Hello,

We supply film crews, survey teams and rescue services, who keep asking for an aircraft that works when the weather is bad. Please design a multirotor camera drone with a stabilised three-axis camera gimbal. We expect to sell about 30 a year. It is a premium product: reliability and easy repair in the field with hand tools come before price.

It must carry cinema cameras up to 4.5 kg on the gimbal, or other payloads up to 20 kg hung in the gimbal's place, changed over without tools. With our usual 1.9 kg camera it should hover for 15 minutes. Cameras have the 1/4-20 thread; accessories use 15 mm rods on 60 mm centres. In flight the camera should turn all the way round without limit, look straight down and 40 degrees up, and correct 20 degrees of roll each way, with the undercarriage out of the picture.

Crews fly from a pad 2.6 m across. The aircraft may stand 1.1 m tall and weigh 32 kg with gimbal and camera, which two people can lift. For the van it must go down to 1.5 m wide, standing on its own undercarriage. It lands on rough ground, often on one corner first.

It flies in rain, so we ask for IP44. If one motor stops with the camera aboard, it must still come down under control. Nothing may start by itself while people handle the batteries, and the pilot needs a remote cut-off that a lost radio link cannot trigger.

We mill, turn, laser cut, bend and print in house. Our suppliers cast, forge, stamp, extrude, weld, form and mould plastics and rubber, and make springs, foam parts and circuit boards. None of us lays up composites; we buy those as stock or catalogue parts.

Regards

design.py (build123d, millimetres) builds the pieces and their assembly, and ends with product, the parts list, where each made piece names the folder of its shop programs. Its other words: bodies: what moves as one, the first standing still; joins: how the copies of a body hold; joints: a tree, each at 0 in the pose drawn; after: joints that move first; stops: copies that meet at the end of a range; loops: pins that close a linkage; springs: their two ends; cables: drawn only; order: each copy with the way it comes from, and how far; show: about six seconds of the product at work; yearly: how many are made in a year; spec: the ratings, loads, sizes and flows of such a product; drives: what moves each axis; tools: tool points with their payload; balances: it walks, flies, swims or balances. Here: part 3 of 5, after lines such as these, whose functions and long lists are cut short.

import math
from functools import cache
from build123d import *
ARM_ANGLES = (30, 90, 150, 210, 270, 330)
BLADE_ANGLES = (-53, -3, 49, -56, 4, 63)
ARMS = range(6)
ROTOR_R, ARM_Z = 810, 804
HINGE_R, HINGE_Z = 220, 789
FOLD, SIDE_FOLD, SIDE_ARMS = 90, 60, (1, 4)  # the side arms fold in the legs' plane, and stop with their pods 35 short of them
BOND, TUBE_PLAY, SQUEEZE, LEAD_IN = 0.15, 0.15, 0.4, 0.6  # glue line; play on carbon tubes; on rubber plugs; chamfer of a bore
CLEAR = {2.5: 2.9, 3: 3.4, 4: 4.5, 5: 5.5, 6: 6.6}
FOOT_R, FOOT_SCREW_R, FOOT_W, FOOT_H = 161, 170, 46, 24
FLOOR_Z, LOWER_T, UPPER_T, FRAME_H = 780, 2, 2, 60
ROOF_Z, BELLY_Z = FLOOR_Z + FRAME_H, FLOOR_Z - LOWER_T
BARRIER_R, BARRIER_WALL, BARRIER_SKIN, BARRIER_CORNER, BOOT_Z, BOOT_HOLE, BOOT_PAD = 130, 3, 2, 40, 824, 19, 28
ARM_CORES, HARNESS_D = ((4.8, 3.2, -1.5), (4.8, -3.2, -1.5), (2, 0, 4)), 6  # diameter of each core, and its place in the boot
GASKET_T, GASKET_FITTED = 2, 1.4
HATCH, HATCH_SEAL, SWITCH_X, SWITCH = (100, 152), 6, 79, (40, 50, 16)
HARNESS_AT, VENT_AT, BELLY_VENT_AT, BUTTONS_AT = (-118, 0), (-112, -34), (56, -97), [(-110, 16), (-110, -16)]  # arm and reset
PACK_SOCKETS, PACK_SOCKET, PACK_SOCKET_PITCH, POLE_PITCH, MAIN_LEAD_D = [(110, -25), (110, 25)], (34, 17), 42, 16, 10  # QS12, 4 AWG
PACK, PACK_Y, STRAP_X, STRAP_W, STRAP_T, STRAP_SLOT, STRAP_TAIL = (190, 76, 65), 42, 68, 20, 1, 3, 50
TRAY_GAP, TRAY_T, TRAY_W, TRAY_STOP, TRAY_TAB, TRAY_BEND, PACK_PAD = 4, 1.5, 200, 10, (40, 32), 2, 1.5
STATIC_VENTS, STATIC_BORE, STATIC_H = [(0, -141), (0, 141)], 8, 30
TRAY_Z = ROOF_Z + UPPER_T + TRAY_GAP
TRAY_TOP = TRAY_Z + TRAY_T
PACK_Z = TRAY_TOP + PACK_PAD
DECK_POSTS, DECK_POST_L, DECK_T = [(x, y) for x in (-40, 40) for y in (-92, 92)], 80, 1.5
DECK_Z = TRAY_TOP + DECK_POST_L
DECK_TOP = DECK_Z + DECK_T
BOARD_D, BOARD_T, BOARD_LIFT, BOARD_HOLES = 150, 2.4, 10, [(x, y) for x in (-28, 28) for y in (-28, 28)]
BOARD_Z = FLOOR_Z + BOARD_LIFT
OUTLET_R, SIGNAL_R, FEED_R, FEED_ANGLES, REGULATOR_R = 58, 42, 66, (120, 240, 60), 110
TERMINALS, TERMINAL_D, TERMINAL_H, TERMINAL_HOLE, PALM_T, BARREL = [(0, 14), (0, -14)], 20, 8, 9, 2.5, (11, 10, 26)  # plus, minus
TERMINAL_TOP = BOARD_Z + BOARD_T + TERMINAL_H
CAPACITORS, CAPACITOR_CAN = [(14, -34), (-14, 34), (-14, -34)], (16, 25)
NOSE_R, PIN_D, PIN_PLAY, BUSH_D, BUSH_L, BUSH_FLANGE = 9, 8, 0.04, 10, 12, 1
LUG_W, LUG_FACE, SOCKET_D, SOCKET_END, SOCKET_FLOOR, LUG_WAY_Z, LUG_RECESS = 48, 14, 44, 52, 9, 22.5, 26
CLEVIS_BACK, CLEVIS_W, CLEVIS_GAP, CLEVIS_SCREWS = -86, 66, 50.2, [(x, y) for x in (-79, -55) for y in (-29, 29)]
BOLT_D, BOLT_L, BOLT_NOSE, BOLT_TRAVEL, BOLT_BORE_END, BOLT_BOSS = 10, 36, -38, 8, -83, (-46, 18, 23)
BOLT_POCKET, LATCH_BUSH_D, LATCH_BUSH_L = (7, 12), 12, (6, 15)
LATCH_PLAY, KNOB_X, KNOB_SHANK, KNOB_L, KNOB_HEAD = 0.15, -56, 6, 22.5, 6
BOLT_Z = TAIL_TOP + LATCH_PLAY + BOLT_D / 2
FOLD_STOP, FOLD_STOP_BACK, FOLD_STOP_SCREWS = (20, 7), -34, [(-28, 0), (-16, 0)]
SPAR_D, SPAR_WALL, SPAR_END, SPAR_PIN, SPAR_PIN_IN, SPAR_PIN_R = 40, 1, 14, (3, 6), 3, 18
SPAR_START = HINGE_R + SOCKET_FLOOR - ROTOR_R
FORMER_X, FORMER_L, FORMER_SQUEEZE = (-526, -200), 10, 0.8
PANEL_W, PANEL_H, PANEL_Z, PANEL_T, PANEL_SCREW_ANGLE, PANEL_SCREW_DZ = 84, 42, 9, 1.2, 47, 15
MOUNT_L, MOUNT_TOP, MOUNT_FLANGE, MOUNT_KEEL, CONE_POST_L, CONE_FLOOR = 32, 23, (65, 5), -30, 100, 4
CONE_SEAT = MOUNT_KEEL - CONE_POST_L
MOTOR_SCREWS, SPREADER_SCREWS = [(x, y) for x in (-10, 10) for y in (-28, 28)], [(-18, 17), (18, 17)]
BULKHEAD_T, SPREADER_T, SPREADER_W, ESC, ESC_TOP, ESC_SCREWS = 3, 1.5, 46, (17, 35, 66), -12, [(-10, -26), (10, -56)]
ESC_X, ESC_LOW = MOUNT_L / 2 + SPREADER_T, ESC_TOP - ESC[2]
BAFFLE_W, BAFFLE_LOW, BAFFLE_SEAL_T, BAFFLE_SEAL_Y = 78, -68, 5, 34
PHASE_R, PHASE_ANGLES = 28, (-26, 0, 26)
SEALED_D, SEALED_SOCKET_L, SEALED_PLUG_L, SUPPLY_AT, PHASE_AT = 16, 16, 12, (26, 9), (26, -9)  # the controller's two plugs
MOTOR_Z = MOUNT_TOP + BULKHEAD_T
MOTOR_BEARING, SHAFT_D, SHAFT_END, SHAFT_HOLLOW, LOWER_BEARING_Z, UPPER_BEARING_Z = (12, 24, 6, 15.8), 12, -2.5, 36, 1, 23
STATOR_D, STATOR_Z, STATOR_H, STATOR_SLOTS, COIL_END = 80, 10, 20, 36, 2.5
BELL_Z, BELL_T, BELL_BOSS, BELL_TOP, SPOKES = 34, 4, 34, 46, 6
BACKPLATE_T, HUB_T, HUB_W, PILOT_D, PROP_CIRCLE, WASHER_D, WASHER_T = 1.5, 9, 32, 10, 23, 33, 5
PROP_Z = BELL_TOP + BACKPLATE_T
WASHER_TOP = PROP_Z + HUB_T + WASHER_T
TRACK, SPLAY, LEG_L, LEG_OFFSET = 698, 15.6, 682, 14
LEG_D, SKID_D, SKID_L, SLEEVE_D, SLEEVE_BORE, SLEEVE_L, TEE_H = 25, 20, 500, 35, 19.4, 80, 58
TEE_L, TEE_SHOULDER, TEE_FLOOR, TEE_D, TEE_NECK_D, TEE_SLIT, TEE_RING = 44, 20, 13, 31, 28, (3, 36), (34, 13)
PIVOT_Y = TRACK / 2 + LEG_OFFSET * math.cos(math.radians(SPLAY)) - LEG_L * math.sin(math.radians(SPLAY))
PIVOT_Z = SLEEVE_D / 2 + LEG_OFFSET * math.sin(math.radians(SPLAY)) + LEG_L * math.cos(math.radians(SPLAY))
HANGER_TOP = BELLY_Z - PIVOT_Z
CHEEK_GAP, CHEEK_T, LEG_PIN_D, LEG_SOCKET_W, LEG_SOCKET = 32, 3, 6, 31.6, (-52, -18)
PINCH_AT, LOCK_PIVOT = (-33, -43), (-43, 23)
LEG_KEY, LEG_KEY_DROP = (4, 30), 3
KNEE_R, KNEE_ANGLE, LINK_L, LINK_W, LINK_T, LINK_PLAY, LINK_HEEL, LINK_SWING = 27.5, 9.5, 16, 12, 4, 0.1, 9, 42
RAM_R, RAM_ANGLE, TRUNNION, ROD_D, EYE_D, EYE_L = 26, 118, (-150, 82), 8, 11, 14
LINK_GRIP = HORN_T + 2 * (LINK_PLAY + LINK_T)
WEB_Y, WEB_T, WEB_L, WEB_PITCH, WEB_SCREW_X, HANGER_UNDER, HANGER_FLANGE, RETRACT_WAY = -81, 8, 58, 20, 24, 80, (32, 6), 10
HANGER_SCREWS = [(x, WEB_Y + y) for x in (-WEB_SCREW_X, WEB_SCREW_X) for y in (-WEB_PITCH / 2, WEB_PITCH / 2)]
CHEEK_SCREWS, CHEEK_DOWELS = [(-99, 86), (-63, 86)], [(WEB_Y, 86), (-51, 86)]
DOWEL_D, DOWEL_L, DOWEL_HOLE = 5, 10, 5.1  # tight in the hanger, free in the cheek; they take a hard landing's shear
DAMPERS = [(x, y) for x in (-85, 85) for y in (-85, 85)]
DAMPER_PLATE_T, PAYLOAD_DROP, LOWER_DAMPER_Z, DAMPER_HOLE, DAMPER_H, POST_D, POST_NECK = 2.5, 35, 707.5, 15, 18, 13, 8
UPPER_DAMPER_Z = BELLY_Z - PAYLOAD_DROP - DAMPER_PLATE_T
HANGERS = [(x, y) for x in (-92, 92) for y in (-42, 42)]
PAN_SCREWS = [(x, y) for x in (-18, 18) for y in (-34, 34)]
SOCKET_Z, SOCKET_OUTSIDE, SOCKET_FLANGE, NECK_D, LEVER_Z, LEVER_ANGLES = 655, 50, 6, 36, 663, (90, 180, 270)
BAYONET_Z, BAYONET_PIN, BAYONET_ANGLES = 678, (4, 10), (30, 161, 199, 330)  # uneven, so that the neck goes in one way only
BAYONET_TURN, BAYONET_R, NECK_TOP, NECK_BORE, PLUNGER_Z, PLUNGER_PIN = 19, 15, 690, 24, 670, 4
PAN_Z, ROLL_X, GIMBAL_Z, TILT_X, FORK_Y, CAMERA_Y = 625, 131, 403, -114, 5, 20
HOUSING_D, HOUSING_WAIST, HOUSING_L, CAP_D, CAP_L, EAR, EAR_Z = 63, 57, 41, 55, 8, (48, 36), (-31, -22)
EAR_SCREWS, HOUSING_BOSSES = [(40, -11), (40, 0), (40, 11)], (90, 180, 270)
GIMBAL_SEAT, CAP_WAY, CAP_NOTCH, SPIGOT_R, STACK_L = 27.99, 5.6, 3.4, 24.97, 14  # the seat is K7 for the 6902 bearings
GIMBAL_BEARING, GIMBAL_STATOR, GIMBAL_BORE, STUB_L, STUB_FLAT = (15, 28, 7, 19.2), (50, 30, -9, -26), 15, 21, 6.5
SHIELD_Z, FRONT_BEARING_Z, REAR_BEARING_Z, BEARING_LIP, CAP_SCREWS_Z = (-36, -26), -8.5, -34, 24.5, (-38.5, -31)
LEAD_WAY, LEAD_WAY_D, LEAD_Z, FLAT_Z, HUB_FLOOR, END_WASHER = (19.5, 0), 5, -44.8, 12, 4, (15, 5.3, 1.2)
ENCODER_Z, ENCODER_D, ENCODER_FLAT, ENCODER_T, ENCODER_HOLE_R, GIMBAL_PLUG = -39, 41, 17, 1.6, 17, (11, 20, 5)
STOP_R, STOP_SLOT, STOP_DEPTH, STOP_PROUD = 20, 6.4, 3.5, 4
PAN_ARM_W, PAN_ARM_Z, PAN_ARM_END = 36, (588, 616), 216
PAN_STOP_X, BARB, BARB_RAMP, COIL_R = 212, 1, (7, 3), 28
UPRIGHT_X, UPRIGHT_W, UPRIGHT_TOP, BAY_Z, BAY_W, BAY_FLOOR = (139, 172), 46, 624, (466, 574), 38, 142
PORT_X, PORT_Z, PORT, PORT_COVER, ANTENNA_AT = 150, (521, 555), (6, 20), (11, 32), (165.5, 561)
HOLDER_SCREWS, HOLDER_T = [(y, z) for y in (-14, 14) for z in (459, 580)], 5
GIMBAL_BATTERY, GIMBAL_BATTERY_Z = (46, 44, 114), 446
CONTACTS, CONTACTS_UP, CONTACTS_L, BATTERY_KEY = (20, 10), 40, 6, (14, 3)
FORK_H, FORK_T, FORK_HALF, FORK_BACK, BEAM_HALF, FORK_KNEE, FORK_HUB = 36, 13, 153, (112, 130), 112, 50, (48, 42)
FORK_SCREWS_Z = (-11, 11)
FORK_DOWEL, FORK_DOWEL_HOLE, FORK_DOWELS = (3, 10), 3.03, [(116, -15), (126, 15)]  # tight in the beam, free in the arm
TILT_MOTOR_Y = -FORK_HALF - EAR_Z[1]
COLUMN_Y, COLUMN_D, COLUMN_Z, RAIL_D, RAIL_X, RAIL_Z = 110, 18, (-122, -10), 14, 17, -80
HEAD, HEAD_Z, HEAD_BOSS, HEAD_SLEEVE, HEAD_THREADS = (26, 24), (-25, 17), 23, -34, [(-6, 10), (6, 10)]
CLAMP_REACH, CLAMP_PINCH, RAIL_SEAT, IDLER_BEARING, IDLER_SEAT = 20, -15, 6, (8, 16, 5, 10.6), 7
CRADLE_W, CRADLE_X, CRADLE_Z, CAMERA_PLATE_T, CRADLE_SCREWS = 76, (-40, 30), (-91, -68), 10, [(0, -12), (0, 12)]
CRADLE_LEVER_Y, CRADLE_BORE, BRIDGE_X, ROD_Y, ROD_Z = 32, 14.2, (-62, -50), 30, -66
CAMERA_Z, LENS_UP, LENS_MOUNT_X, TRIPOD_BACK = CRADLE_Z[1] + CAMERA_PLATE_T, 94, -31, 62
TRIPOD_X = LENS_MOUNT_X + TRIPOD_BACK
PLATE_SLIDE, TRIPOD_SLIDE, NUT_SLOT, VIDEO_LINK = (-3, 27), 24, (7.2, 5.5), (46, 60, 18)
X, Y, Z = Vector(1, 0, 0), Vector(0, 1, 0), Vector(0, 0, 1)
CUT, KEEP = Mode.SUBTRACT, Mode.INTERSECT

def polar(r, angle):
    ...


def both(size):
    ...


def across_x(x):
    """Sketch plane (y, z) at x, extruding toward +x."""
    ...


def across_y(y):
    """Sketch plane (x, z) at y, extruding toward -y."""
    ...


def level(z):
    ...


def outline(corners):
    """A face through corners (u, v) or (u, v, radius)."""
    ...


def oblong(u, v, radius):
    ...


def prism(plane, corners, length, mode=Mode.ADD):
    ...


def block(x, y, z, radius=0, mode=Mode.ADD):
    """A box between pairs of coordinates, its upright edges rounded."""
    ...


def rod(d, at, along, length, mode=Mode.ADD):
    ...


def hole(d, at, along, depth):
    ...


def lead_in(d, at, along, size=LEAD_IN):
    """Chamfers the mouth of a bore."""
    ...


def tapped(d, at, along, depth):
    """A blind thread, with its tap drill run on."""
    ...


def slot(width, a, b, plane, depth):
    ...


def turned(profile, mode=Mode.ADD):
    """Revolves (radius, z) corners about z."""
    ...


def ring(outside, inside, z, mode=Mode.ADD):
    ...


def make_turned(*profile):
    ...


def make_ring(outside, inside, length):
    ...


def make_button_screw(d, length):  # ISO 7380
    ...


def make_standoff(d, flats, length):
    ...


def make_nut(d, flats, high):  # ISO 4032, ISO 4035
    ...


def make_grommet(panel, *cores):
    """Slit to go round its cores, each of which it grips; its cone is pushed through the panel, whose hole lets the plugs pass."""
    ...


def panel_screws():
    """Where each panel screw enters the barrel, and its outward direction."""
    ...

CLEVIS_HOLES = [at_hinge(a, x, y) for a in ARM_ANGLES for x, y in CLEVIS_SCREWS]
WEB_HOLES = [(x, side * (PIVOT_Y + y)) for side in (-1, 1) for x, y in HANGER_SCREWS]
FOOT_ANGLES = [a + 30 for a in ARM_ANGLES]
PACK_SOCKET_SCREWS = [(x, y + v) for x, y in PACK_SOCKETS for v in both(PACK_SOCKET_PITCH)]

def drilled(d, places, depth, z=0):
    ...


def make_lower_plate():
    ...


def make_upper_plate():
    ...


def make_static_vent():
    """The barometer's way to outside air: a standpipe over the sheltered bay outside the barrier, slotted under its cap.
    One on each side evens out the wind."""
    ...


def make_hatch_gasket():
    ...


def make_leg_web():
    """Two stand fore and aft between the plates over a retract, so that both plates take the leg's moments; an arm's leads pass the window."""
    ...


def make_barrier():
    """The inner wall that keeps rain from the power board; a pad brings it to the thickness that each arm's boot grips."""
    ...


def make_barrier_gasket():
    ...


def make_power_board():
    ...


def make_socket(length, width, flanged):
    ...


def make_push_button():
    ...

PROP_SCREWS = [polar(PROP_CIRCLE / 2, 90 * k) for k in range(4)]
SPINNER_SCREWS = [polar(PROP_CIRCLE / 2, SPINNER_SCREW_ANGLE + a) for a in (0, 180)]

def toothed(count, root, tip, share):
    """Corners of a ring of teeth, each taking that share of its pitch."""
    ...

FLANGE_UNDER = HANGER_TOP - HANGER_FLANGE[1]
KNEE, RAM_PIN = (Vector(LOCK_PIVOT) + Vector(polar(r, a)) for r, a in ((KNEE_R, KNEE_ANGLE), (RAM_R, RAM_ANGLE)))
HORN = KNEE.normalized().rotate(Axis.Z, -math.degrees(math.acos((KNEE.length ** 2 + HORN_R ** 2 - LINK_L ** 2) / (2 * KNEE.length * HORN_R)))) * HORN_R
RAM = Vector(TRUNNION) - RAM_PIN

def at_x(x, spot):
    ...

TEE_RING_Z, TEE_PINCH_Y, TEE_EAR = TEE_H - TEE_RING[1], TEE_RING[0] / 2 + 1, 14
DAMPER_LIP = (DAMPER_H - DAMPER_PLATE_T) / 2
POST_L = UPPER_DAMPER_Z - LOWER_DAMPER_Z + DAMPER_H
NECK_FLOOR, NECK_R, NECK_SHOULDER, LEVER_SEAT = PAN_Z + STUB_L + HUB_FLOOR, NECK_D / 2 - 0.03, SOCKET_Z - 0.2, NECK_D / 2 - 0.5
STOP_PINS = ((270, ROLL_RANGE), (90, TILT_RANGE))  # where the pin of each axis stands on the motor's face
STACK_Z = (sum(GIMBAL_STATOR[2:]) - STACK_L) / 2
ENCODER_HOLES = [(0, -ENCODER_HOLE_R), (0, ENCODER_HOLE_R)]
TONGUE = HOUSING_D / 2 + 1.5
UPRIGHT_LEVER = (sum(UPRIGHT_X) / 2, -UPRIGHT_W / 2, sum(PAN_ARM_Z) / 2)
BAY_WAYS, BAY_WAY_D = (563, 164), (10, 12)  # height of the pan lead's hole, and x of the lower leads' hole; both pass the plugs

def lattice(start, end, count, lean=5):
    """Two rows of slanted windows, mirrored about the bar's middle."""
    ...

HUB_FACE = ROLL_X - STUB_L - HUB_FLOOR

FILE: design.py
@cache
def make_fork_beam():
    front, back = FORK_BACK
    with BuildPart() as beam:
        block(FORK_BACK, both(2 * BEAM_HALF), both(FORK_H))
        hub = [(y - FORK_Y, z) for y, z in ((-FORK_HUB[0] / 2 - 6, FORK_H / 2), (-FORK_HUB[0] / 2 + 4, FORK_HUB[1] / 2),
                                           (FORK_HUB[0] / 2 - 4, FORK_HUB[1] / 2), (FORK_HUB[0] / 2 + 6, FORK_H / 2))]
        prism(across_x(front), hub + [(y, -z) for y, z in hub[::-1]], back - front)
        fillet([e for e in beam.edges().filter_by(Axis.X) if abs(e.center().Y) < BEAM_HALF - 1], 10)
        prism(across_x(HUB_FACE), oblong([y - FORK_Y for y in both(FORK_HUB[0] - 14)], both(FORK_H - 4), 6), front - HUB_FACE)
        for window in lattice(FORK_HUB[0] / 2 + 2 - FORK_Y, BEAM_HALF - 12, 3):
            prism(across_x(front), window, back - front, CUT)
        for window in lattice(FORK_HUB[0] / 2 + 2 + FORK_Y, BEAM_HALF - 12, 3):
            prism(across_x(front), [(-u, v, r) for u, v, r in window], back - front, CUT)
        hole(GIMBAL_BORE, (back, -FORK_Y, 0), -X, STUB_L - 1)
        lead_in(GIMBAL_BORE, (back, -FORK_Y, 0), -X)
        hole(CLEAR[5], (back, -FORK_Y, 0), -X, back - HUB_FACE)
        hole(4, (ROLL_X - FLAT_Z, -FORK_Y, 5), Z, FORK_H)
        hole(DOWEL_D, (back, -FORK_Y - STOP_R, 0), -X, DOWEL_L - STOP_PROUD + 0.5)
        for side in (-1, 1):
            for z in FORK_SCREWS_Z:
                tapped(5, (sum(FORK_BACK) / 2, side * BEAM_HALF, z), Y * -side, 11)
            for x, z in FORK_DOWELS:
                hole(FORK_DOWEL[0], (x, side * BEAM_HALF, z), Y * -side, FORK_DOWEL[1] / 2 + 1.5)
    return beam.part


FORK_SEAT = BEAM_HALF + 7


def fork_arm(side, end):
    """The features that both arms of the fork share."""
    inner, back = FORK_HALF - FORK_T, FORK_BACK[1]
    corners = [(back, BEAM_HALF), (back, BEAM_HALF + 12, 3), (back - 16, BEAM_HALF + 12, 8), (FORK_KNEE, FORK_HALF, 20), (end, FORK_HALF),
               (end, inner), (FORK_KNEE - 3, inner, 12), (back - 22, BEAM_HALF)]
    prism(level(-FORK_H / 2), [(c[0], side * c[1], *c[2:]) for c in corners], FORK_H)
    for window in lattice(TILT_X + 52, back - 20, 5):
        prism(across_y(200), window, 400, CUT)
    for z in FORK_SCREWS_Z:
        hole(CLEAR[5], (sum(FORK_BACK) / 2, side * BEAM_HALF, z), Y * side, 10)
        hole(9.5, (sum(FORK_BACK) / 2, side * FORK_SEAT, z), Y * side, 10)
    for x, z in FORK_DOWELS:  # they bring tilt motor and idler bearing into line
        hole(FORK_DOWEL_HOLE, (x, side * BEAM_HALF, z), Y * side, FORK_DOWEL[1] / 2 + 1)


@cache
def make_motor_fork_arm():
    with BuildPart() as arm:
        fork_arm(-1, TILT_X + TONGUE)
        for x, z in EAR_SCREWS:
            hole(4, (TILT_X + x, -FORK_HALF, z), Y, FORK_T)
    return arm.part


@cache
def make_idler_fork_arm():
    with BuildPart() as arm:
        fork_arm(1, TILT_X)
        rod(FORK_H, (TILT_X, FORK_HALF, 0), -Y, FORK_T)
        hole(IDLER_BEARING[1], (TILT_X, FORK_HALF, 0), -Y, IDLER_SEAT)
        lead_in(IDLER_BEARING[1], (TILT_X, FORK_HALF, 0), -Y)
        hole(13.5, (TILT_X, FORK_HALF, 0), -Y, FORK_T)
    return arm.part


IDLER_HOLLOW = (10, 20)


def make_idler_pin():
    """From the inner face of its bearing."""
    start, r, (bore, deep) = COLUMN_Y + 3 - FORK_HALF + IDLER_SEAT, GIMBAL_BORE / 2 - 0.02, IDLER_HOLLOW
    return make_turned((0, start + deep), (bore / 2, start + deep), (bore / 2, start), (r - 0.5, start), (r, start + 0.5), (r, -7), (5.2, -7), (5.2, 0),
                       (4, 0), (4, 4.5), (3.7, 4.8), (2, 4.8), (2, -5), (1.65, -5), (1.65, -7), (0, -7))


def make_idler_cap():
    return make_turned((0, 1.6), (6.6, 1.6), (6.6, -2), (7.6, -2), (7.97, -1.6), (7.97, 0), (10, 0), (10, 2.4), (9.4, 3), (0, 3))


@cache
def make_column_head():
    """On the tilt axis, over its column; the shaft comes from -y, and the nose under it carries the stop pin."""
    (deep, wide), r = HEAD, HEAD_BOSS / 2
    with BuildPart() as head:
        prism(across_y(wide / 2), [(-deep / 2, HEAD_Z[0]), (deep / 2, HEAD_Z[0]), (deep / 2, HEAD_Z[1], 2), (-deep / 2, HEAD_Z[1], 2)], wide)
        rod(HEAD_BOSS, (0, -wide / 2, 0), -Y, CLAMP_REACH - wide / 2)
        prism(across_y(-wide / 2), [polar(r, 200), (-3.5, HEAD_Z[0], 4.5), (3.5, HEAD_Z[0], 4.5), polar(r, 340)], CLAMP_REACH - wide / 2)
        rod(HEAD_BOSS, (0, 0, HEAD_SLEEVE), Z, HEAD_Z[0] - HEAD_SLEEVE)
        hole(COLUMN_D + TUBE_PLAY, (0, 0, COLUMN_Z[1]), -Z, COLUMN_Z[1] - HEAD_SLEEVE)
        lead_in(COLUMN_D + TUBE_PLAY, (0, 0, HEAD_SLEEVE), Z)
        hole(GIMBAL_BORE, (0, -CLAMP_REACH, 0), Y, STUB_L - 1)
        lead_in(GIMBAL_BORE, (0, -CLAMP_REACH, 0), Y)
        hole(DOWEL_D, (0, -CLAMP_REACH, -STOP_R), Y, DOWEL_L - STOP_PROUD + 0.5)
        hole(4, (5, -CLAMP_REACH + FLAT_Z - 1, 0), X, 8)
        for y, z in HEAD_THREADS:  # for accessories
            for side in (-1, 1):
                tapped(3, (side * deep / 2, y, z), X * -side, 6)
    return head.part


@cache
def make_column():
    """Graduated, so that both clamps are set alike."""
    with BuildPart() as column:
        ring(COLUMN_D, COLUMN_D - 3, (0, COLUMN_Z[1] - COLUMN_Z[0]))
        with Locations(*[(0, y, z) for y in both(COLUMN_D) for z in range(10, 95, 5)]):
            Box(6, 0.6, 0.6, mode=CUT)
    return column.part


@cache
def make_rail():
    """Graduated, so that the cradle's place is found again."""
    length = 2 * (COLUMN_Y - RAIL_SEAT)
    with BuildPart() as rail:
        ring(RAIL_D, RAIL_D - 4, (0, length))
        with Locations(*[(RAIL_D / 2, 0, length / 2 + z) for z in range(-70, 71, 5)]):
            Box(0.6, 6, 0.6, mode=CUT)
    return rail.part


@cache
def make_column_clamp():
    """Slides on its column to balance the camera. The slit runs on past the bore, so that the cam lever can draw it shut."""
    with BuildPart() as clamp:
        prism(level(-10), [(-27, 25), (-27, 2, 4), (-8, -10, 6.5), (-8, -20, 2), (8, -20, 2), (8, -10, 6.5), (27, 2, 4), (27, 25)], 20)
        hole(COLUMN_D + TUBE_PLAY, (0, 0, -10), Z, 20)
        slot(4.2, (0, -21), (0, 19.4), level(-10), 20)
        for z in both(20):
            lead_in(COLUMN_D + TUBE_PLAY, (0, 0, z), Z * -z)
        for x in (-RAIL_X, RAIL_X):
            hole(RAIL_D + TUBE_PLAY, (x, RAIL_SEAT, 0), Y, 20)
            lead_in(RAIL_D + TUBE_PLAY, (x, 25, 0), -Y)
        hole(CLEAR[4], (0, CLAMP_PINCH, 0), -X, 14)
        hole(4, (0, CLAMP_PINCH, 0), X, 14)
    return clamp.part


@cache
def make_cam_lever():
    """Its stud points to -z from the face that bears on the clamp; the handle lies folded along -z, on the +y side."""
    with BuildPart() as lever:
        rod(4, (0, 0, 0), -Z, 16)
        rod(7, (0, 0, 0), Z, 3)
        prism(across_x(-6), [(-2, 3, 1), (-2, 13, 3), (8, 13, 6), (10.5, -8, 40), (7.8, -31, 1), (5.3, -30, 1), (7.5, -8, 38), (5.5, 3)], 12)
        prism(across_y(12), oblong(both(6), (-24, -2), 2), 8, CUT)
    return lever.part


@cache
def make_thumb_lever(length):
    with BuildPart() as lever:
        turned([(0, -length), (1.5, -length), (2, 0.5 - length), (2, 0), (5, 0), (5, 5), (4, 6), (0, 6)])
        prism(level(2), [(0, -3), (17, -2.2, 2), (17, 2.2, 2), (0, 3)], 3)
    return lever.part


@cache
def make_cradle():
    low, high = CRADLE_Z
    with BuildPart() as cradle:
        block(CRADLE_X, both(CRADLE_W), CRADLE_Z, 5)
        block((CRADLE_X[0] + 4, CRADLE_X[1] - 4), both(52), (low, high - 4), 6.5, CUT)
        for x in (-RAIL_X, RAIL_X):
            hole(CRADLE_BORE, (x, -CRADLE_W / 2, RAIL_Z), Y, CRADLE_W)
            lead_in(CRADLE_BORE, (x, CRADLE_W / 2, RAIL_Z), -Y)
        for y in (-CRADLE_LEVER_Y, CRADLE_LEVER_Y):
            hole(4, (CRADLE_X[0], y, RAIL_Z), X, -RAIL_X - CRADLE_X[0])
        drilled(CLEAR[4], CRADLE_SCREWS, 4, high - 4)
    return cradle.part


@cache
def make_camera_plate():
    """It slides fore and aft on the cradle's two screws to balance the tilt; their nuts run in its slots.
    The bridge in front takes 15 mm accessory rods on 60 mm centres."""
    low, (front, back) = CRADLE_Z[1], BRIDGE_X
    with BuildPart() as plate:
        prism(level(low), [(back, -24), (back, -19, 3.2), (66, -19, 4), (66, 19, 4), (back, 19, 3.2), (back, 24), (front, 24), (front, -24)],
              CAMERA_PLATE_T)
        side = [(ROD_Y - 15, low, 6), (ROD_Y - 8, ROD_Z - 11, 6), (ROD_Y + 12.5, ROD_Z - 11, 10.5), (ROD_Y + 12.5, ROD_Z + 11, 10.5), (14, CAMERA_Z + 6, 20)]
        prism(across_x(front), side + [(-y, z, r) for y, z, r in side[::-1]], back - front)
        for y in (-ROD_Y, ROD_Y):
            hole(15 + TUBE_PLAY, (front, y, ROD_Z), X, back - front)
            hole(4, ((front + back) / 2, y, ROD_Z), Y * math.copysign(1, y), 15)  # for the lever that clamps the rod
        for y in (-12, 0, 12):
            hole(4.5, (front, y, CAMERA_Z - 1), X, 8)
        for width, depth in ((6.6, CAMERA_PLATE_T), (13, 5)):  # the 1/4-20 camera screw is set back here for a longer lens
            slot(width, (TRIPOD_X, 0), (TRIPOD_X + TRIPOD_SLIDE, 0), level(low), depth)
        for _, y in CRADLE_SCREWS:
            for width, depth in ((CLEAR[4], CAMERA_PLATE_T), NUT_SLOT):
                slot(width, (PLATE_SLIDE[0], y), (PLATE_SLIDE[1], y), level(CAMERA_Z - depth), depth)
        block((back + 6, PLATE_SLIDE[0] - 8), both(26), (low, CAMERA_Z), 6.5, CUT)
    return plate.part


def camera_section(x, low, shoulder, top, half, crown):
    return across_x(x) * outline([(-half + 5, low, 9), (half - 5, low, 9), (half, shoulder, 30), (crown, top, 12), (-crown, top, 12),
                                  (-half, shoulder, 30)])


@cache
def make_camera():
    """From its base, under the face of the lens mount; 129 deep."""
    rows = [(10, 16, 110, 146, 44, 20), (24, 0, 124, 164, 50, 23), (40, 0, 128, 172, 51, 25), (84, 0, 128, 172, 51, 25), (104, 0, 116, 154, 50, 25),
            (114, 14, 104, 140, 45, 22)]
    with BuildPart() as camera:
        loft([camera_section(*row) for row in rows], ruled=True)
        add(make_turned((0, 0), (53, 0), (53, 16, 6), (40, 18), (40, 22), (0, 22)).moved(Location(Plane(origin=(22, 0, LENS_UP), z_dir=-X))))  # EF mount
        block((38, 84), both(40), (168, 176), 5)  # accessory shoe
        block((44, 70), both(20), (174, 176), 1, CUT)
        prism(across_x(90), oblong(both(40), (130, 162), 10), 39)  # viewfinder
        prism(across_y(70), oblong((30, 98), (20, 116), 14), 26)  # grip mount
        rod(34, (64, 70, 72), Y, 9)
        prism(across_y(-44), oblong((22, 102), (12, 132), 12), 9)  # control panel
        for x, z in ((32, 116), (32, 101), (32, 87), (32, 73), (46, 116), (46, 101), (46, 73), (52, 58), (67, 58), (82, 58), (97, 58)):
            rod(7, (x, -53, z), -Y, 1.5)
        rod(17, (60, -36, 148), -Y, 8)
        block((52, 68), (-47, -44), (146, 150))
        for z in range(92, 126, 6):
            block((58, 72), (-54, -51), (z, z + 3), mode=CUT)
        hole(6.35, (TRIPOD_BACK, 0, 0), Z, 7)
    return camera.part


@cache
def make_lens():
    """From its mount forward: switch barrel, zoom ring, focus ring, 67 mm filter rim."""
    with BuildPart() as lens:
        turned([(0, 0), (32, 0), (32, 4), (36, 6), (36, 23), (37.4, 24), (37.4, 68), (36.6, 68), (36.6, 70), (37.4, 70), (37.4, 88), (36, 89),
                (36, 93), (33.5, 93), (33.5, 89), (27, 87), (27, 84), (0, 84)])
        for start, length in ((30, 34), (72, 10)):
            prism(level(start), toothed(40, 37, 38.3, 0.6), length)
        for x in (-15, 3):  # the focus and stabiliser switches
            prism(Plane(origin=(0, 30, 0), x_dir=X, z_dir=Y), oblong((x, x + 12), (-19, -11), 2), 7)
    return lens.part


def make_lens_glass():
    return make_turned((0, 0), (27, 0), (27, 2), (14, 5, 90), (0, 5.5))


# ================================================================ where each copy stands, and what it moves with

def facing(at, z, x=None):
    return Location(Plane(origin=at, z_dir=z, x_dir=x) if x is not None else Plane(origin=at, z_dir=z))


HINGE = [Rot(0, 0, a) * Pos(HINGE_R, 0, HINGE_Z) for a in ARM_ANGLES]
POD = [Rot(0, 0, a) * Pos(ROTOR_R, 0, ARM_Z) for a in ARM_ANGLES]
MOTOR = [pod * Pos(0, 0, MOTOR_Z) for pod in POD]
ROTOR = [Pos(*polar(ROTOR_R, a), ARM_Z + MOTOR_Z) * Rot(0, 0, b) for a, b in zip(ARM_ANGLES, BLADE_ANGLES)]
SIDES = ("right", "left")
PIVOT = [Rot(0, 0, a) * Pos(0, PIVOT_Y, PIVOT_Z) for a in (0, 180)]
LEG = [pivot * Rot(SPLAY, 0, 0) for pivot in PIVOT]
SKID = [leg * Pos(0, -LEG_OFFSET, -LEG_L) for leg in LEG]
ACTUATOR = [pivot * facing((0, *TRUNNION), at_x(0, RAM), X) for pivot in PIVOT]
FORK = Pos(0, FORK_Y, GIMBAL_Z)
CRADLE, CAMERA = Pos(TILT_X, FORK_Y, GIMBAL_Z), Pos(TILT_X, CAMERA_Y, GIMBAL_Z)

GIMBAL_MOTOR = [facing((0, 0, PAN_Z), Z, X), facing((ROLL_X, 0, GIMBAL_Z), -X, Z), facing((TILT_X, FORK_Y + TILT_MOTOR_Y, GIMBAL_Z), Y, X)]
CAP_TURN = (Rot(0, 0, 180), Location(), Rot(0, 0, 180))
COLUMN = [CRADLE * Pos(0, side * COLUMN_Y, 0) for side in (-1, 1)]
CLAMP = [COLUMN[0] * Pos(0, 0, RAIL_Z), COLUMN[1] * Pos(0, 0, RAIL_Z) * Rot(180, 0, 0)]
IDLER = FORK * facing((TILT_X, FORK_HALF - IDLER_SEAT, 0), Y)
BODY = CAMERA * Pos(LENS_MOUNT_X, 0, CAMERA_Z)
LENS = BODY * facing((0, 0, LENS_UP), -X)

# Each family: the bodies and the frames of its members
ON_FRAME, ON_PAN, ON_FORK, ON_CRADLE, ON_CAMERA = [("frame", Location())], [("pan", Location())], [("roll", FORK)], [("tilt", CRADLE)], [("tilt",
        CAMERA)]
ON_CLEVIS = [("frame", at) for at in HINGE]
ON_LATCH, ON_LUG, ON_POD, ON_STATOR, ON_ROTOR = ([(f"{body} {k + 1}", frames[k]) for k in ARMS] for body,
        frames in (("latch", HINGE), ("arm", HINGE), ("arm", POD), ("arm", MOTOR), ("rotor", ROTOR)))
ON_HANGER = [("frame", at) for at in PIVOT]
ON_LEG, ON_SKID, ON_CASE, ON_RAM = ([(f"{side} {body}", at) for side, at in zip(SIDES, frames)] for body,
                                    frames in (("leg", LEG), ("strut", SKID), ("actuator", ACTUATOR), ("ram", ACTUATOR)))
ON_LOCK, ON_LINK, ON_HORN = ([(f"{side} {body}", at) for side, at in zip(SIDES, PIVOT)] for body in ("lock", "link", "leg"))
ON_HOUSING, ON_SHAFT = list(zip(("pan", "pan", "roll"), GIMBAL_MOTOR)), list(zip(("frame", "roll", "tilt"), GIMBAL_MOTOR))
ON_CAP = [(body, at * turn) for (body, at), turn in zip(ON_HOUSING, CAP_TURN)]
ON_COLUMN, ON_CLAMP = [("tilt", at) for at in COLUMN], [("tilt", at) for at in CLAMP]


def on(family, *places):
    return [(body, frame * place) for body, frame in family for place in places or [Location()]]


def above(points, z):
    return [Pos(x, y, z) for x, y in points]


def below(points, z):
    return [facing((x, y, z), -Z) for x, y in points]


def round_about(angles):
    return [Rot(0, 0, a) for a in angles]


def on_lock_pins(x, along):
    """At the ram's pin, the knee and the horn of each retract."""
    return [copy for k in range(2) for family, spot in ((ON_LOCK, RAM_PIN), (ON_LOCK, KNEE), (ON_HORN, HORN))
            for copy in on(family[k:k + 1], facing(at_x(x, spot), along, -Z if spot is KNEE else Z))]


OUTLETS = [Rot(0, 0, a) * Pos(OUTLET_R, 0, BOARD_Z + BOARD_T) for a in ARM_ANGLES]
REGULATORS = [Rot(0, 0, a) * Pos(REGULATOR_R, 0, FLOOR_Z) * Rot(0, 0, 90) for a in FEED_ANGLES]
BATTERY_X = UPRIGHT_X[1] + HOLDER_T
PLACES = {
    "Lower plate": on(ON_FRAME, Pos(0, 0, BELLY_Z)),
    "Upper plate": on(ON_FRAME, Pos(0, 0, ROOF_Z)),
    "Frame screw, thread lock": on(ON_FRAME, *below(CLEVIS_HOLES, BELLY_Z), *above(CLEVIS_HOLES + WEB_HOLES, ROOF_Z + UPPER_T)),
    "Leg web": on(ON_HANGER, *above([(0, WEB_Y + y) for y in both(WEB_PITCH)], HANGER_TOP + LOWER_T)),
    "Hatch gasket": on(ON_FRAME, Pos(0, 0, TRAY_Z - (TRAY_GAP + HATCH_SEAL) / 2)),  # drawn free; the tray squeezes it by a third
    "Water barrier": on(ON_FRAME, Pos(0, 0, FLOOR_Z + GASKET_FITTED)),
    "Barrier gasket": on(ON_FRAME, Pos(0, 0, FLOOR_Z), Pos(0, 0, ROOF_Z - GASKET_T)),
    "Arm boot": on(ON_FRAME, *[Rot(0, 0, a) * facing((BARRIER_R - BARRIER_WALL, 0, BOOT_Z), X, Y) for a in ARM_ANGLES]),
    "Harness grommet": on(ON_FRAME, Pos(*HARNESS_AT, ROOF_Z)),
    "Vent membrane": on(ON_FRAME, Pos(*VENT_AT, ROOF_Z + UPPER_T), Pos(*BELLY_VENT_AT, FLOOR_Z)),
    "Static vent": on(ON_FRAME, *above(STATIC_VENTS, ROOF_Z + UPPER_T)),
    "Arming button": on(ON_FRAME, facing((*BUTTONS_AT[0], BELLY_Z - 0.8), -Z)),
    "Reset button": on(ON_FRAME, facing((*BUTTONS_AT[1], BELLY_Z - 0.8), -Z)),
    "Button seal": on(ON_FRAME, *above(BUTTONS_AT, BELLY_Z - 1)),
    "Button nut": on(ON_FRAME, *above(BUTTONS_AT, FLOOR_Z)),
    "Board standoff": on(ON_FRAME, *above(BOARD_HOLES, FLOOR_Z)),
    "Board screw": on(ON_FRAME, *below(BOARD_HOLES, BELLY_Z), *above(BOARD_HOLES, BOARD_Z + BOARD_T)),
    "Power board": on(ON_FRAME, Pos(0, 0, BOARD_Z)),
    "Arm socket": on(ON_FRAME, *OUTLETS),
    "Arm plug": on(ON_FRAME, *[at * Pos(0, 0, 15) for at in OUTLETS]),
    "Avionics regulator": on(ON_FRAME, *REGULATORS[:2]),
    "Retract driver": on(ON_FRAME, REGULATORS[2]),
    "Main terminal": on(ON_FRAME, *above(TERMINALS, BOARD_Z + BOARD_T)),
    "Terminal guard": on(ON_FRAME, Pos(0, 0, BOARD_Z + BOARD_T)),
    "Bus capacitor": on(ON_FRAME, *above(CAPACITORS, BOARD_Z + BOARD_T)),
    "Main cable lug": on(ON_FRAME, *above(TERMINALS, TERMINAL_TOP)),
    "Terminal screw": on(ON_FRAME, *above(TERMINALS, TERMINAL_TOP + PALM_T)),
    "Main switch": on(ON_FRAME, facing((SWITCH_X, 0, ROOF_Z), -Z, X)),
    "Pack socket": on(ON_FRAME, *above(PACK_SOCKETS, ROOF_Z + UPPER_T)),
    "Pack socket screw": on(ON_FRAME, *below(PACK_SOCKET_SCREWS, ROOF_Z)),
    "Pack plug": on(ON_FRAME, *above(PACK_SOCKETS, ROOF_Z + UPPER_T + 14)),
    "Tray spacer": on(ON_FRAME, *above(DECK_POSTS, ROOF_Z + UPPER_T)),
    "Battery tray": on(ON_FRAME, Pos(0, 0, TRAY_Z)),
    "Tray screw": on(ON_FRAME, *below(DECK_POSTS, ROOF_Z)),
    "Deck post": on(ON_FRAME, *above(DECK_POSTS, TRAY_TOP)),
    "Pack pad": on(ON_FRAME, *above([(0, -PACK_Y), (0, PACK_Y)], TRAY_TOP)),
    "Battery pack": on(ON_FRAME, *above([(0, -PACK_Y), (0, PACK_Y)], PACK_Z)),
    "Pack strap": on(ON_FRAME, *[turn * Pos(x, PACK_Y, PACK_Z) for turn in round_about((180, 0)) for x in (-STRAP_X, STRAP_X)]),
    "Avionics deck": on(ON_FRAME, Pos(0, 0, DECK_Z)),
    "Deck screw, thread lock": on(ON_FRAME, *above(DECK_POSTS, DECK_TOP)),
    "Controller pad": on(ON_FRAME, Pos(0, 0, DECK_TOP)),
    "Flight controller": on(ON_FRAME, Pos(0, 0, DECK_TOP + 4)),
    "Satellite receiver": on(ON_FRAME, Pos(-68, 0, DECK_TOP)),
    "Control receiver": on(ON_FRAME, Pos(0, 66, DECK_TOP)),
    "Telemetry radio": on(ON_FRAME, Pos(0, -66, DECK_TOP)),
    "Dome": on(ON_FRAME),
    "Collar": on(ON_FRAME, *round_about(ARM_ANGLES)),
    "Dome foot": on(ON_FRAME, *round_about(FOOT_ANGLES)),
    "Dome gasket": on(ON_FRAME, *[turn * Pos(0, 0, FLOOR_Z) for turn in round_about(FOOT_ANGLES)]),
    "Rain skirt": on(ON_FRAME),
    "Skirt gasket": on(ON_FRAME, Pos(0, 0, ROOF_Z + UPPER_T)),  # drawn free; the skirt squeezes it by a third
    "Dome insert": on(ON_FRAME, *below([polar(FOOT_SCREW_R, a) for a in FOOT_ANGLES], FLOOR_Z)),
    "Dome screw": on(ON_FRAME, *below([polar(FOOT_SCREW_R, a) for a in FOOT_ANGLES], BELLY_Z)),

    "Clevis": on(ON_CLEVIS),
    "Fold stop": on([ON_CLEVIS[k] for k in SIDE_ARMS]),
    "Fold stop screw, thread lock": on([ON_CLEVIS[k] for k in SIDE_ARMS], *below(FOLD_STOP_SCREWS, -NOSE_R - FOLD_STOP[1])),
    "Hinge pin": on(ON_CLEVIS, facing((0, CLEVIS_W / 2, 0), Y)),
    "Hinge clip": on(ON_CLEVIS, facing((0, -CLEVIS_W / 2 - 0.25, 0), -Y, -X)),
    "Latch front bush": on(ON_CLEVIS, facing((BOLT_BOSS[0] - LATCH_BUSH_L[0], 0, BOLT_Z), X)),
    "Latch rear bush": on(ON_CLEVIS, facing((BOLT_BORE_END + 0.5, 0, BOLT_Z), X)),
    "Latch spring": on(ON_CLEVIS, facing((BOLT_BORE_END, 0, BOLT_Z), X)),
    "Latch bolt": on(ON_LATCH, facing((BOLT_NOSE, 0, BOLT_Z), X, -Z)),
    "Latch knob": on(ON_LATCH, facing((KNOB_X, 0, BOLT_Z - BOLT_D / 2 + 1.5), -Z)),
    "Arm lug": on(ON_LUG),
    "Hinge bush": on(ON_LUG, facing((0, LUG_W / 2, 0), Y), facing((0, -LUG_W / 2, 0), -Y)),
    "Lug bush": on(ON_LUG, facing((SOCKET_FLOOR, 0, LUG_WAY_Z), -X, -Y)),
    "Spar pin": on(ON_POD, *below([(SPAR_START + SPAR_PIN_IN, 0), (SPAR_END - SPAR_PIN_IN, 0)], -SPAR_PIN_R)),
    "Spar": on(ON_POD, facing((SPAR_START, 0, 0), X, -Z)),
    "Root former": on(ON_POD, facing((FORMER_X[0], 0, 0), X)),
    "Outer former": on(ON_POD, facing((FORMER_X[1], 0, 0), X)),
    "Arm shell": on(ON_POD),
    "Pod cone": on(ON_POD),
    "Cone post": on(ON_POD, Pos(0, 0, CONE_SEAT)),
    "Cone screw, thread lock": on(ON_POD, *below([(0, 0)], CONE_SEAT - CONE_FLOOR)),
    "Pod panel": on(ON_POD),
    "Nut strip": on(ON_POD, *round_about(both(2 * PANEL_SCREW_ANGLE))),
    "Panel screw": on(ON_POD, *[facing(at + out * (PANEL_T + 0.03), out) for at, out in panel_screws()]),
    "Motor mount": on(ON_POD),
    "Bulkhead": on(ON_POD, Pos(0, 0, MOUNT_TOP)),
    "Air guide": on(ON_POD, Pos(0, 0, MOTOR_Z + STATOR_Z + 2)),
    "Motor screw, thread lock": on(ON_POD, *below(MOTOR_SCREWS, MOUNT_TOP - MOUNT_FLANGE[1])),
    "Heat spreader": on(ON_POD, facing((MOUNT_L / 2, 0, 0), X, Y)),
    "Baffle seal": on(ON_POD, facing((MOUNT_L / 2 - BAFFLE_SEAL_T, 0, 0), X, Y), facing((MOUNT_L / 2, 0, 0), -X, -Y)),
    "Spreader screw": on(ON_POD, *[facing((ESC_X, y, z), X) for y, z in SPREADER_SCREWS]),
    "Speed controller": on(ON_POD, Pos(ESC_X, 0, ESC_TOP)),
    "Controller screw, thread lock": on(ON_POD, *[facing((MOUNT_L / 2, y, ESC_TOP + z), -X) for y, z in ESC_SCREWS]),
    "Phase socket": on(ON_POD, facing((*PHASE_AT, ESC_LOW), -Z, X)),
    "Phase plug": on(ON_POD, facing((*PHASE_AT, ESC_LOW - SEALED_SOCKET_L), -Z, X)),
    "Supply socket": on(ON_POD, facing((*SUPPLY_AT, ESC_LOW), -Z, X)),
    "Supply plug": on(ON_POD, facing((*SUPPLY_AT, ESC_LOW - SEALED_SOCKET_L), -Z, X)),
    "Motor base": on(ON_STATOR),
    "Phase bush": on(ON_STATOR, *below([polar(PHASE_R, a) for a in PHASE_ANGLES], 0)),
    "Rotor stator": on(ON_STATOR, Pos(0, 0, STATOR_Z)),
    "Motor bearing outer ring": on(ON_STATOR, Pos(0, 0, LOWER_BEARING_Z), Pos(0, 0, UPPER_BEARING_Z)),
    "Bearing spacer": on(ON_STATOR, Pos(0, 0, LOWER_BEARING_Z + MOTOR_BEARING[2])),
    "Motor bearing inner ring": on(ON_ROTOR, Pos(0, 0, LOWER_BEARING_Z), Pos(0, 0, UPPER_BEARING_Z)),
    "Magnet ring": on(ON_ROTOR),
    "Motor bell": on(ON_ROTOR),
    "Motor shaft": on(ON_ROTOR),
    "Shaft circlip": on(ON_ROTOR, Pos(0, 0, LOWER_BEARING_Z - 1.15)),
    "Spinner backplate": on(ON_ROTOR, Pos(0, 0, BELL_TOP)),
    "Propeller CCW": on(ON_ROTOR[::2], Pos(0, 0, PROP_Z)),
    "Propeller CW": on(ON_ROTOR[1::2], Pos(0, 0, PROP_Z)),
    "Hub washer": on(ON_ROTOR, Pos(0, 0, PROP_Z + HUB_T)),
    "Hub screw, thread lock": on(ON_ROTOR, *above(PROP_SCREWS, WASHER_TOP)),
    "Spinner": on(ON_ROTOR),
    "Spinner screw, thread lock": on(ON_ROTOR, *above(SPINNER_SCREWS, WASHER_TOP + 4)),

    "Retract hanger": on(ON_HANGER),
    "Hanger screw, thread lock": on(ON_HANGER, *below(HANGER_SCREWS, FLANGE_UNDER)),
    "Retract lead bush": on(ON_HANGER, Pos(0, WEB_Y, HANGER_TOP + LOWER_T)),
    "Retract cheek": on(ON_HANGER, *[facing((x, 0, 0), X, Y) for x in (CHEEK_GAP / 2, -CHEEK_GAP / 2 - CHEEK_T)]),
    "Cheek screw, thread lock": on(ON_HANGER, *[facing((side * (CHEEK_GAP / 2 + CHEEK_T), y, z), X * side) for side in (1, -1) for y,
                                                z in CHEEK_SCREWS]),
    "Cheek dowel": on(ON_HANGER, *[facing((side * (CHEEK_GAP / 2 + CHEEK_T - DOWEL_L), y, z), X * side) for side in (1, -1) for y,
                                   z in CHEEK_DOWELS]),
    "Leg pivot pin": on(ON_HANGER, *[facing((-CHEEK_GAP / 2 - CHEEK_T, *at), -X) for at in ((0, 0), LOCK_PIVOT, TRUNNION)]),
    "Leg pivot clip": on(ON_HANGER, *[facing((CHEEK_GAP / 2 + CHEEK_T + 0.25, *at), X, -Y) for at in ((0, 0), LOCK_PIVOT, TRUNNION)]),
    "Retract actuator case": on(ON_CASE),
    "Actuator spacer": on(ON_HANGER, *[facing((side * CHEEK_GAP / 2, *TRUNNION), X * -side) for side in (1, -1)]),
    "Retract actuator rod": on(ON_RAM, Pos(0, 0, -RAM.length)),
    "Leg socket": on(ON_LEG),
    "Leg key": on(ON_LEG, facing((-LEG_KEY[1] / 2, -LEG_OFFSET, LEG_SOCKET[1] - LEG_KEY_DROP), X)),
    "Lock lever": on(ON_LOCK),
    "Lock link": on(ON_LINK, *[facing(at_x(x, KNEE), X, at_x(0, HORN - KNEE)) for x in (-LINK_GRIP / 2, LINK_GRIP / 2 - LINK_T)]),
    "Crank pin": on_lock_pins(-LINK_GRIP / 2, -X),
    "Crank clip": on_lock_pins(LINK_GRIP / 2 + 0.25, X),
    "Leg pinch screw": on(ON_LEG, facing((-LEG_SOCKET_W / 2, *PINCH_AT), -X)),
    "Leg tube": on(ON_SKID, Pos(0, 0, TEE_FLOOR)),
    "Skid tee": on(ON_SKID),
    "Tee ring": on(ON_SKID, Pos(0, 0, TEE_RING_Z)),
    "Tee screw, thread lock": on(ON_SKID, facing((-TEE_EAR / 2, TEE_PINCH_Y + 1, TEE_H - TEE_RING[1] / 2), -X)),
    "Skid tube": on(ON_SKID, facing((-SKID_L / 2, 0, 0), X)),
    "Front sleeve": on(ON_SKID[:1], facing((-SKID_L / 2, 0, 0), X)) + on(ON_SKID[1:], facing((SKID_L / 2, 0, 0), -X)),
    "Rear sleeve": on(ON_SKID[:1], facing((SKID_L / 2, 0, 0), -X)) + on(ON_SKID[1:], facing((-SKID_L / 2, 0, 0), X)),
    "Skid cap": on(ON_SKID, *[facing((side * SKID_L / 2, 0, 0), X * side) for side in (-1, 1)]),

    "Payload standoff": on(ON_FRAME, *above(HANGERS, UPPER_DAMPER_Z + DAMPER_PLATE_T)),
    "Payload screw, thread lock": on(ON_FRAME, *above(HANGERS, FLOOR_Z), *below(HANGERS, UPPER_DAMPER_Z)),
    "Upper damper plate": on(ON_FRAME, Pos(0, 0, UPPER_DAMPER_Z)),
    "Lower damper plate": on(ON_FRAME, Pos(0, 0, LOWER_DAMPER_Z)),
    "Isolator": on(ON_FRAME, *[at for z in (LOWER_DAMPER_Z, UPPER_DAMPER_Z) for at in below(DAMPERS, z) + above(DAMPERS, z + DAMPER_PLATE_T)]),
    "Damper post": on(ON_FRAME, *above(DAMPERS, LOWER_DAMPER_Z - DAMPER_LIP)),
    "Rebound washer": on(ON_FRAME, *above(DAMPERS, LOWER_DAMPER_Z + DAMPER_PLATE_T + DAMPER_LIP), *below(DAMPERS, UPPER_DAMPER_Z - DAMPER_LIP)),
    "Damper washer": on(ON_FRAME, *above(DAMPERS, LOWER_DAMPER_Z - DAMPER_LIP + POST_L), *below(DAMPERS, LOWER_DAMPER_Z - DAMPER_LIP)),
    "Damper screw, thread lock": on(ON_FRAME, *above(DAMPERS, LOWER_DAMPER_Z - DAMPER_LIP + POST_L + 3),
                                    *below(DAMPERS, LOWER_DAMPER_Z - DAMPER_LIP - 3)),
    "Mount socket": on(ON_FRAME),
    "Mount screw, thread lock": on(ON_FRAME, *above(PAN_SCREWS, LOWER_DAMPER_Z + DAMPER_PLATE_T)),
    "Mount lever": on(ON_FRAME, *[Rot(0, 0, a) * facing((LEVER_SEAT + 10, 0, LEVER_Z), X, (0, -0.6, -0.8)) for a in LEVER_ANGLES]),
    "Mount neck": on(ON_FRAME),
    "Bayonet pin": on(ON_FRAME, *[turn * facing((BAYONET_R, 0, BAYONET_Z), X) for turn in round_about(BAYONET_ANGLES)]),
    "Mount plunger": on(ON_FRAME, facing((SOCKET_OUTSIDE / 2, 0, PLUNGER_Z), X)),

    "Gimbal motor housing": on(ON_HOUSING),
    "Gimbal stator": on(ON_HOUSING),
    "Gimbal bearing outer ring": on(ON_HOUSING, Pos(0, 0, FRONT_BEARING_Z), Pos(0, 0, REAR_BEARING_Z)),
    "End shield": on(ON_HOUSING),
    "Shield bush": on(ON_CAP, facing((*LEAD_WAY, SHIELD_Z[0]), -Z)),
    "Encoder spacer": on(ON_HOUSING, *above(ENCODER_HOLES, ENCODER_Z)),
    "Encoder board": on(ON_CAP, Pos(0, 0, ENCODER_Z - ENCODER_T)),
    "Encoder screw": on(ON_HOUSING, *below(ENCODER_HOLES, ENCODER_Z - ENCODER_T)),
    "Gimbal phase plug": on(ON_CAP, Pos(3, 0, ENCODER_Z - ENCODER_T - GIMBAL_PLUG[2])),
    "Gimbal motor cap": on(ON_CAP),
    "Cap bush": on(ON_CAP, facing((-CAP_D / 2, 0, LEAD_Z), -X)),
    "Cap screw": on(ON_HOUSING, *[facing((0, side * (SPIGOT_R + 5), z), Y * side) for side in (-1, 1) for z in CAP_SCREWS_Z]),
    "Ear screw, thread lock": on(ON_HOUSING, *below(EAR_SCREWS, EAR_Z[0])),
    "Gimbal shaft": on(ON_SHAFT),
    "Gimbal rotor": on(ON_SHAFT, Pos(0, 0, STACK_Z)),
    "Gimbal bearing inner ring": on(ON_SHAFT, Pos(0, 0, FRONT_BEARING_Z), Pos(0, 0, REAR_BEARING_Z)),
    "Encoder magnet": on(ON_SHAFT, Pos(0, 0, REAR_BEARING_Z - 2.5)),
    "Shaft set screw, thread lock": on(ON_SHAFT, facing((STUB_FLAT + 5, 0, FLAT_Z), X)),
    "Shaft end washer": on(ON_SHAFT[:2], Pos(0, 0, STUB_L + HUB_FLOOR)),
    "Shaft end screw, thread lock": on(ON_SHAFT[:2], Pos(0, 0, STUB_L + HUB_FLOOR + END_WASHER[2])),
    "Stop pin": [(body, at * facing((*polar(STOP_R, a), 1 - STOP_PROUD + DOWEL_L), -Z)) for (body, at), (a, _) in zip(ON_SHAFT[1:], STOP_PINS)],
    "Pan collar": on(ON_HOUSING[:1]),
    "Pan arm": on(ON_PAN),
    "Pan arm stop": on(ON_PAN, Pos(PAN_STOP_X, 0, PAN_ARM_Z[1])),
    "Gimbal upright": on(ON_PAN),
    "Upright bush": on(ON_PAN, Pos(BAY_WAYS[1], 0, BAY_Z[0])),
    "Pan lead bush": on(ON_PAN, facing((UPRIGHT_X[0], 0, BAY_WAYS[0]), -X)),
    "Upright lever": on(ON_PAN, facing(Vector(UPRIGHT_LEVER) - Y, -Y, -Z)),
    "Gimbal controller": on(ON_PAN, facing((BAY_FLOOR, 0, 520), X, Z)),
    "Port cover": on(ON_PAN, *[facing((PORT_X, -UPRIGHT_W / 2, z), -Y, X) for z in PORT_Z]),
    "Gimbal antenna": on(ON_PAN, facing((ANTENNA_AT[0], -UPRIGHT_W / 2, ANTENNA_AT[1]), -Y, Z)),
    "Battery contacts": on(ON_PAN, facing((UPRIGHT_X[1], 0, GIMBAL_BATTERY_Z + CONTACTS_UP), X, Y)),
    "Battery holder": on(ON_PAN),
    "Holder screw": on(ON_PAN, *[facing((BATTERY_X - 2, y, z), X) for y, z in HOLDER_SCREWS]),
    "Gimbal battery": on(ON_PAN, Pos(BATTERY_X, 0, GIMBAL_BATTERY_Z)),
    "Fork beam": on(ON_FORK),
    "Motor fork arm": on(ON_FORK),
    "Idler fork arm": on(ON_FORK),
    "Fork dowel": on(ON_FORK, *[facing((x, side * (BEAM_HALF - FORK_DOWEL[1] / 2), z), Y * side) for side in (-1, 1) for x, z in FORK_DOWELS]),
    "Fork screw, thread lock": on(ON_FORK, *[facing((sum(FORK_BACK) / 2, side * FORK_SEAT, z), Y * side) for side in (-1, 1) for z in FORK_SCREWS_Z]),
    "Idler bearing outer ring": [("roll", IDLER)],
    "Idler cap": [("roll", IDLER * Pos(0, 0, IDLER_SEAT))],
    "Idler bearing inner ring": [("tilt", IDLER)],
    "Idler pin": [("tilt", IDLER)],
    "Idler washer": [("tilt", IDLER * Pos(0, 0, IDLER_BEARING[2]))],
    "Idler screw": [("tilt", IDLER * Pos(0, 0, IDLER_BEARING[2] + 0.8))],
    "Idler set screw": on(ON_CRADLE, facing((-GIMBAL_BORE / 2 - 4.98, -TILT_MOTOR_Y - FLAT_Z, 0), -X)),
    "Column head": [("tilt", COLUMN[0]), ("tilt", COLUMN[1] * Rot(0, 0, 180))],
    "Column": on(ON_COLUMN, Pos(0, 0, COLUMN_Z[0])),
    "Column cap": on(ON_COLUMN, facing((0, 0, COLUMN_Z[0]), -Z)),
    "Column clamp": on(ON_CLAMP),
    "Cam lever": on(ON_CLAMP, facing((-8, CLAMP_PINCH, 0), -X, -Z)),
    "Cradle rail": on(ON_CRADLE, *[facing((x, RAIL_SEAT - COLUMN_Y, RAIL_Z), Y, -X) for x in (-RAIL_X, RAIL_X)]),
    "Cradle": on(ON_CAMERA),
    "Cradle lever": on(ON_CAMERA, *[facing((-RAIL_X - RAIL_D / 2 - 17, y, RAIL_Z), -X, way) for y,
                                    way in ((-CRADLE_LEVER_Y, -Y), (CRADLE_LEVER_Y, (0, -0.5, -0.87)))]),
    "Cradle screw": on(ON_CAMERA, *below(CRADLE_SCREWS, CRADLE_Z[1] - 4)),
    "Cradle nut": on(ON_CAMERA, *above(CRADLE_SCREWS, CAMERA_Z - NUT_SLOT[1])),
    "Video link": on(ON_CAMERA, facing((CRADLE_X[1] + VIDEO_LINK[0] / 2, 0, CRADLE_Z[1] - 2), -Z, -X)),
    "Camera sensor unit": on(ON_CAMERA, facing((-25, 0, CRADLE_Z[0]), -Z, -X)),
    "Camera plate": on(ON_CAMERA),
    "Rod lever": on(ON_CAMERA, *[facing((sum(BRIDGE_X) / 2, side * (ROD_Y + 13.5), ROD_Z), Y * side, Z) for side in (-1, 1)]),
    "Camera screw": on(ON_CAMERA, facing((TRIPOD_X, 0, CRADLE_Z[1] + 5), -Z)),
    "Camera": [("tilt", BODY)],
    "Lens": [("tilt", LENS)],
    "Lens glass": [("tilt", LENS * Pos(0, 0, 84))],
}


def copies(name, shape):
    return [Part(shape.wrapped.Moved(at.wrapped)) for _, at in PLACES[name]]


if __name__ == "__main__":
    assembly = Compound(children=[
        *copies("Lower plate", make_lower_plate()),  # Lower plate
        *copies("Upper plate", make_upper_plate()),  # Upper plate
        *copies("Frame screw, thread lock", make_button_screw(4, 10)),  # Frame screw, thread lock
        *copies("Leg web", make_leg_web()),  # Leg web
        *copies("Hatch gasket", make_hatch_gasket()),  # Hatch gasket
        *copies("Water barrier", make_barrier()),  # Water barrier
        *copies("Barrier gasket", make_barrier_gasket()),  # Barrier gasket
        *copies("Arm boot", make_grommet(BARRIER_WALL, *ARM_CORES)),  # Arm boot
        *copies("Harness grommet", make_grommet(UPPER_T, (HARNESS_D, 0, 0))),  # Harness grommet
        *copies("Vent membrane", make_turned((0, 0), (9.5, 0), (9.5, 0.5), (0, 0.5))),  # Vent membrane
        *copies("Static vent", make_static_vent()),  # Static vent
        *copies("Arming button", make_push_button()),  # Arming button
        *copies("Reset button", make_push_button()),  # Reset button
        *copies("Button seal", make_ring(12, 8, 1)),  # Button seal
        *copies("Button nut", make_nut(8, 13, 4)),  # Button nut
        *copies("Board standoff", make_standoff(3, 5.5, 10)),  # Board standoff
        *copies("Board screw", make_button_screw(3, 6)),  # Board screw
        *copies("Power board", make_power_board()),  # Power board
        *copies("Arm socket", make_socket(16, 8, False)),  # Arm socket
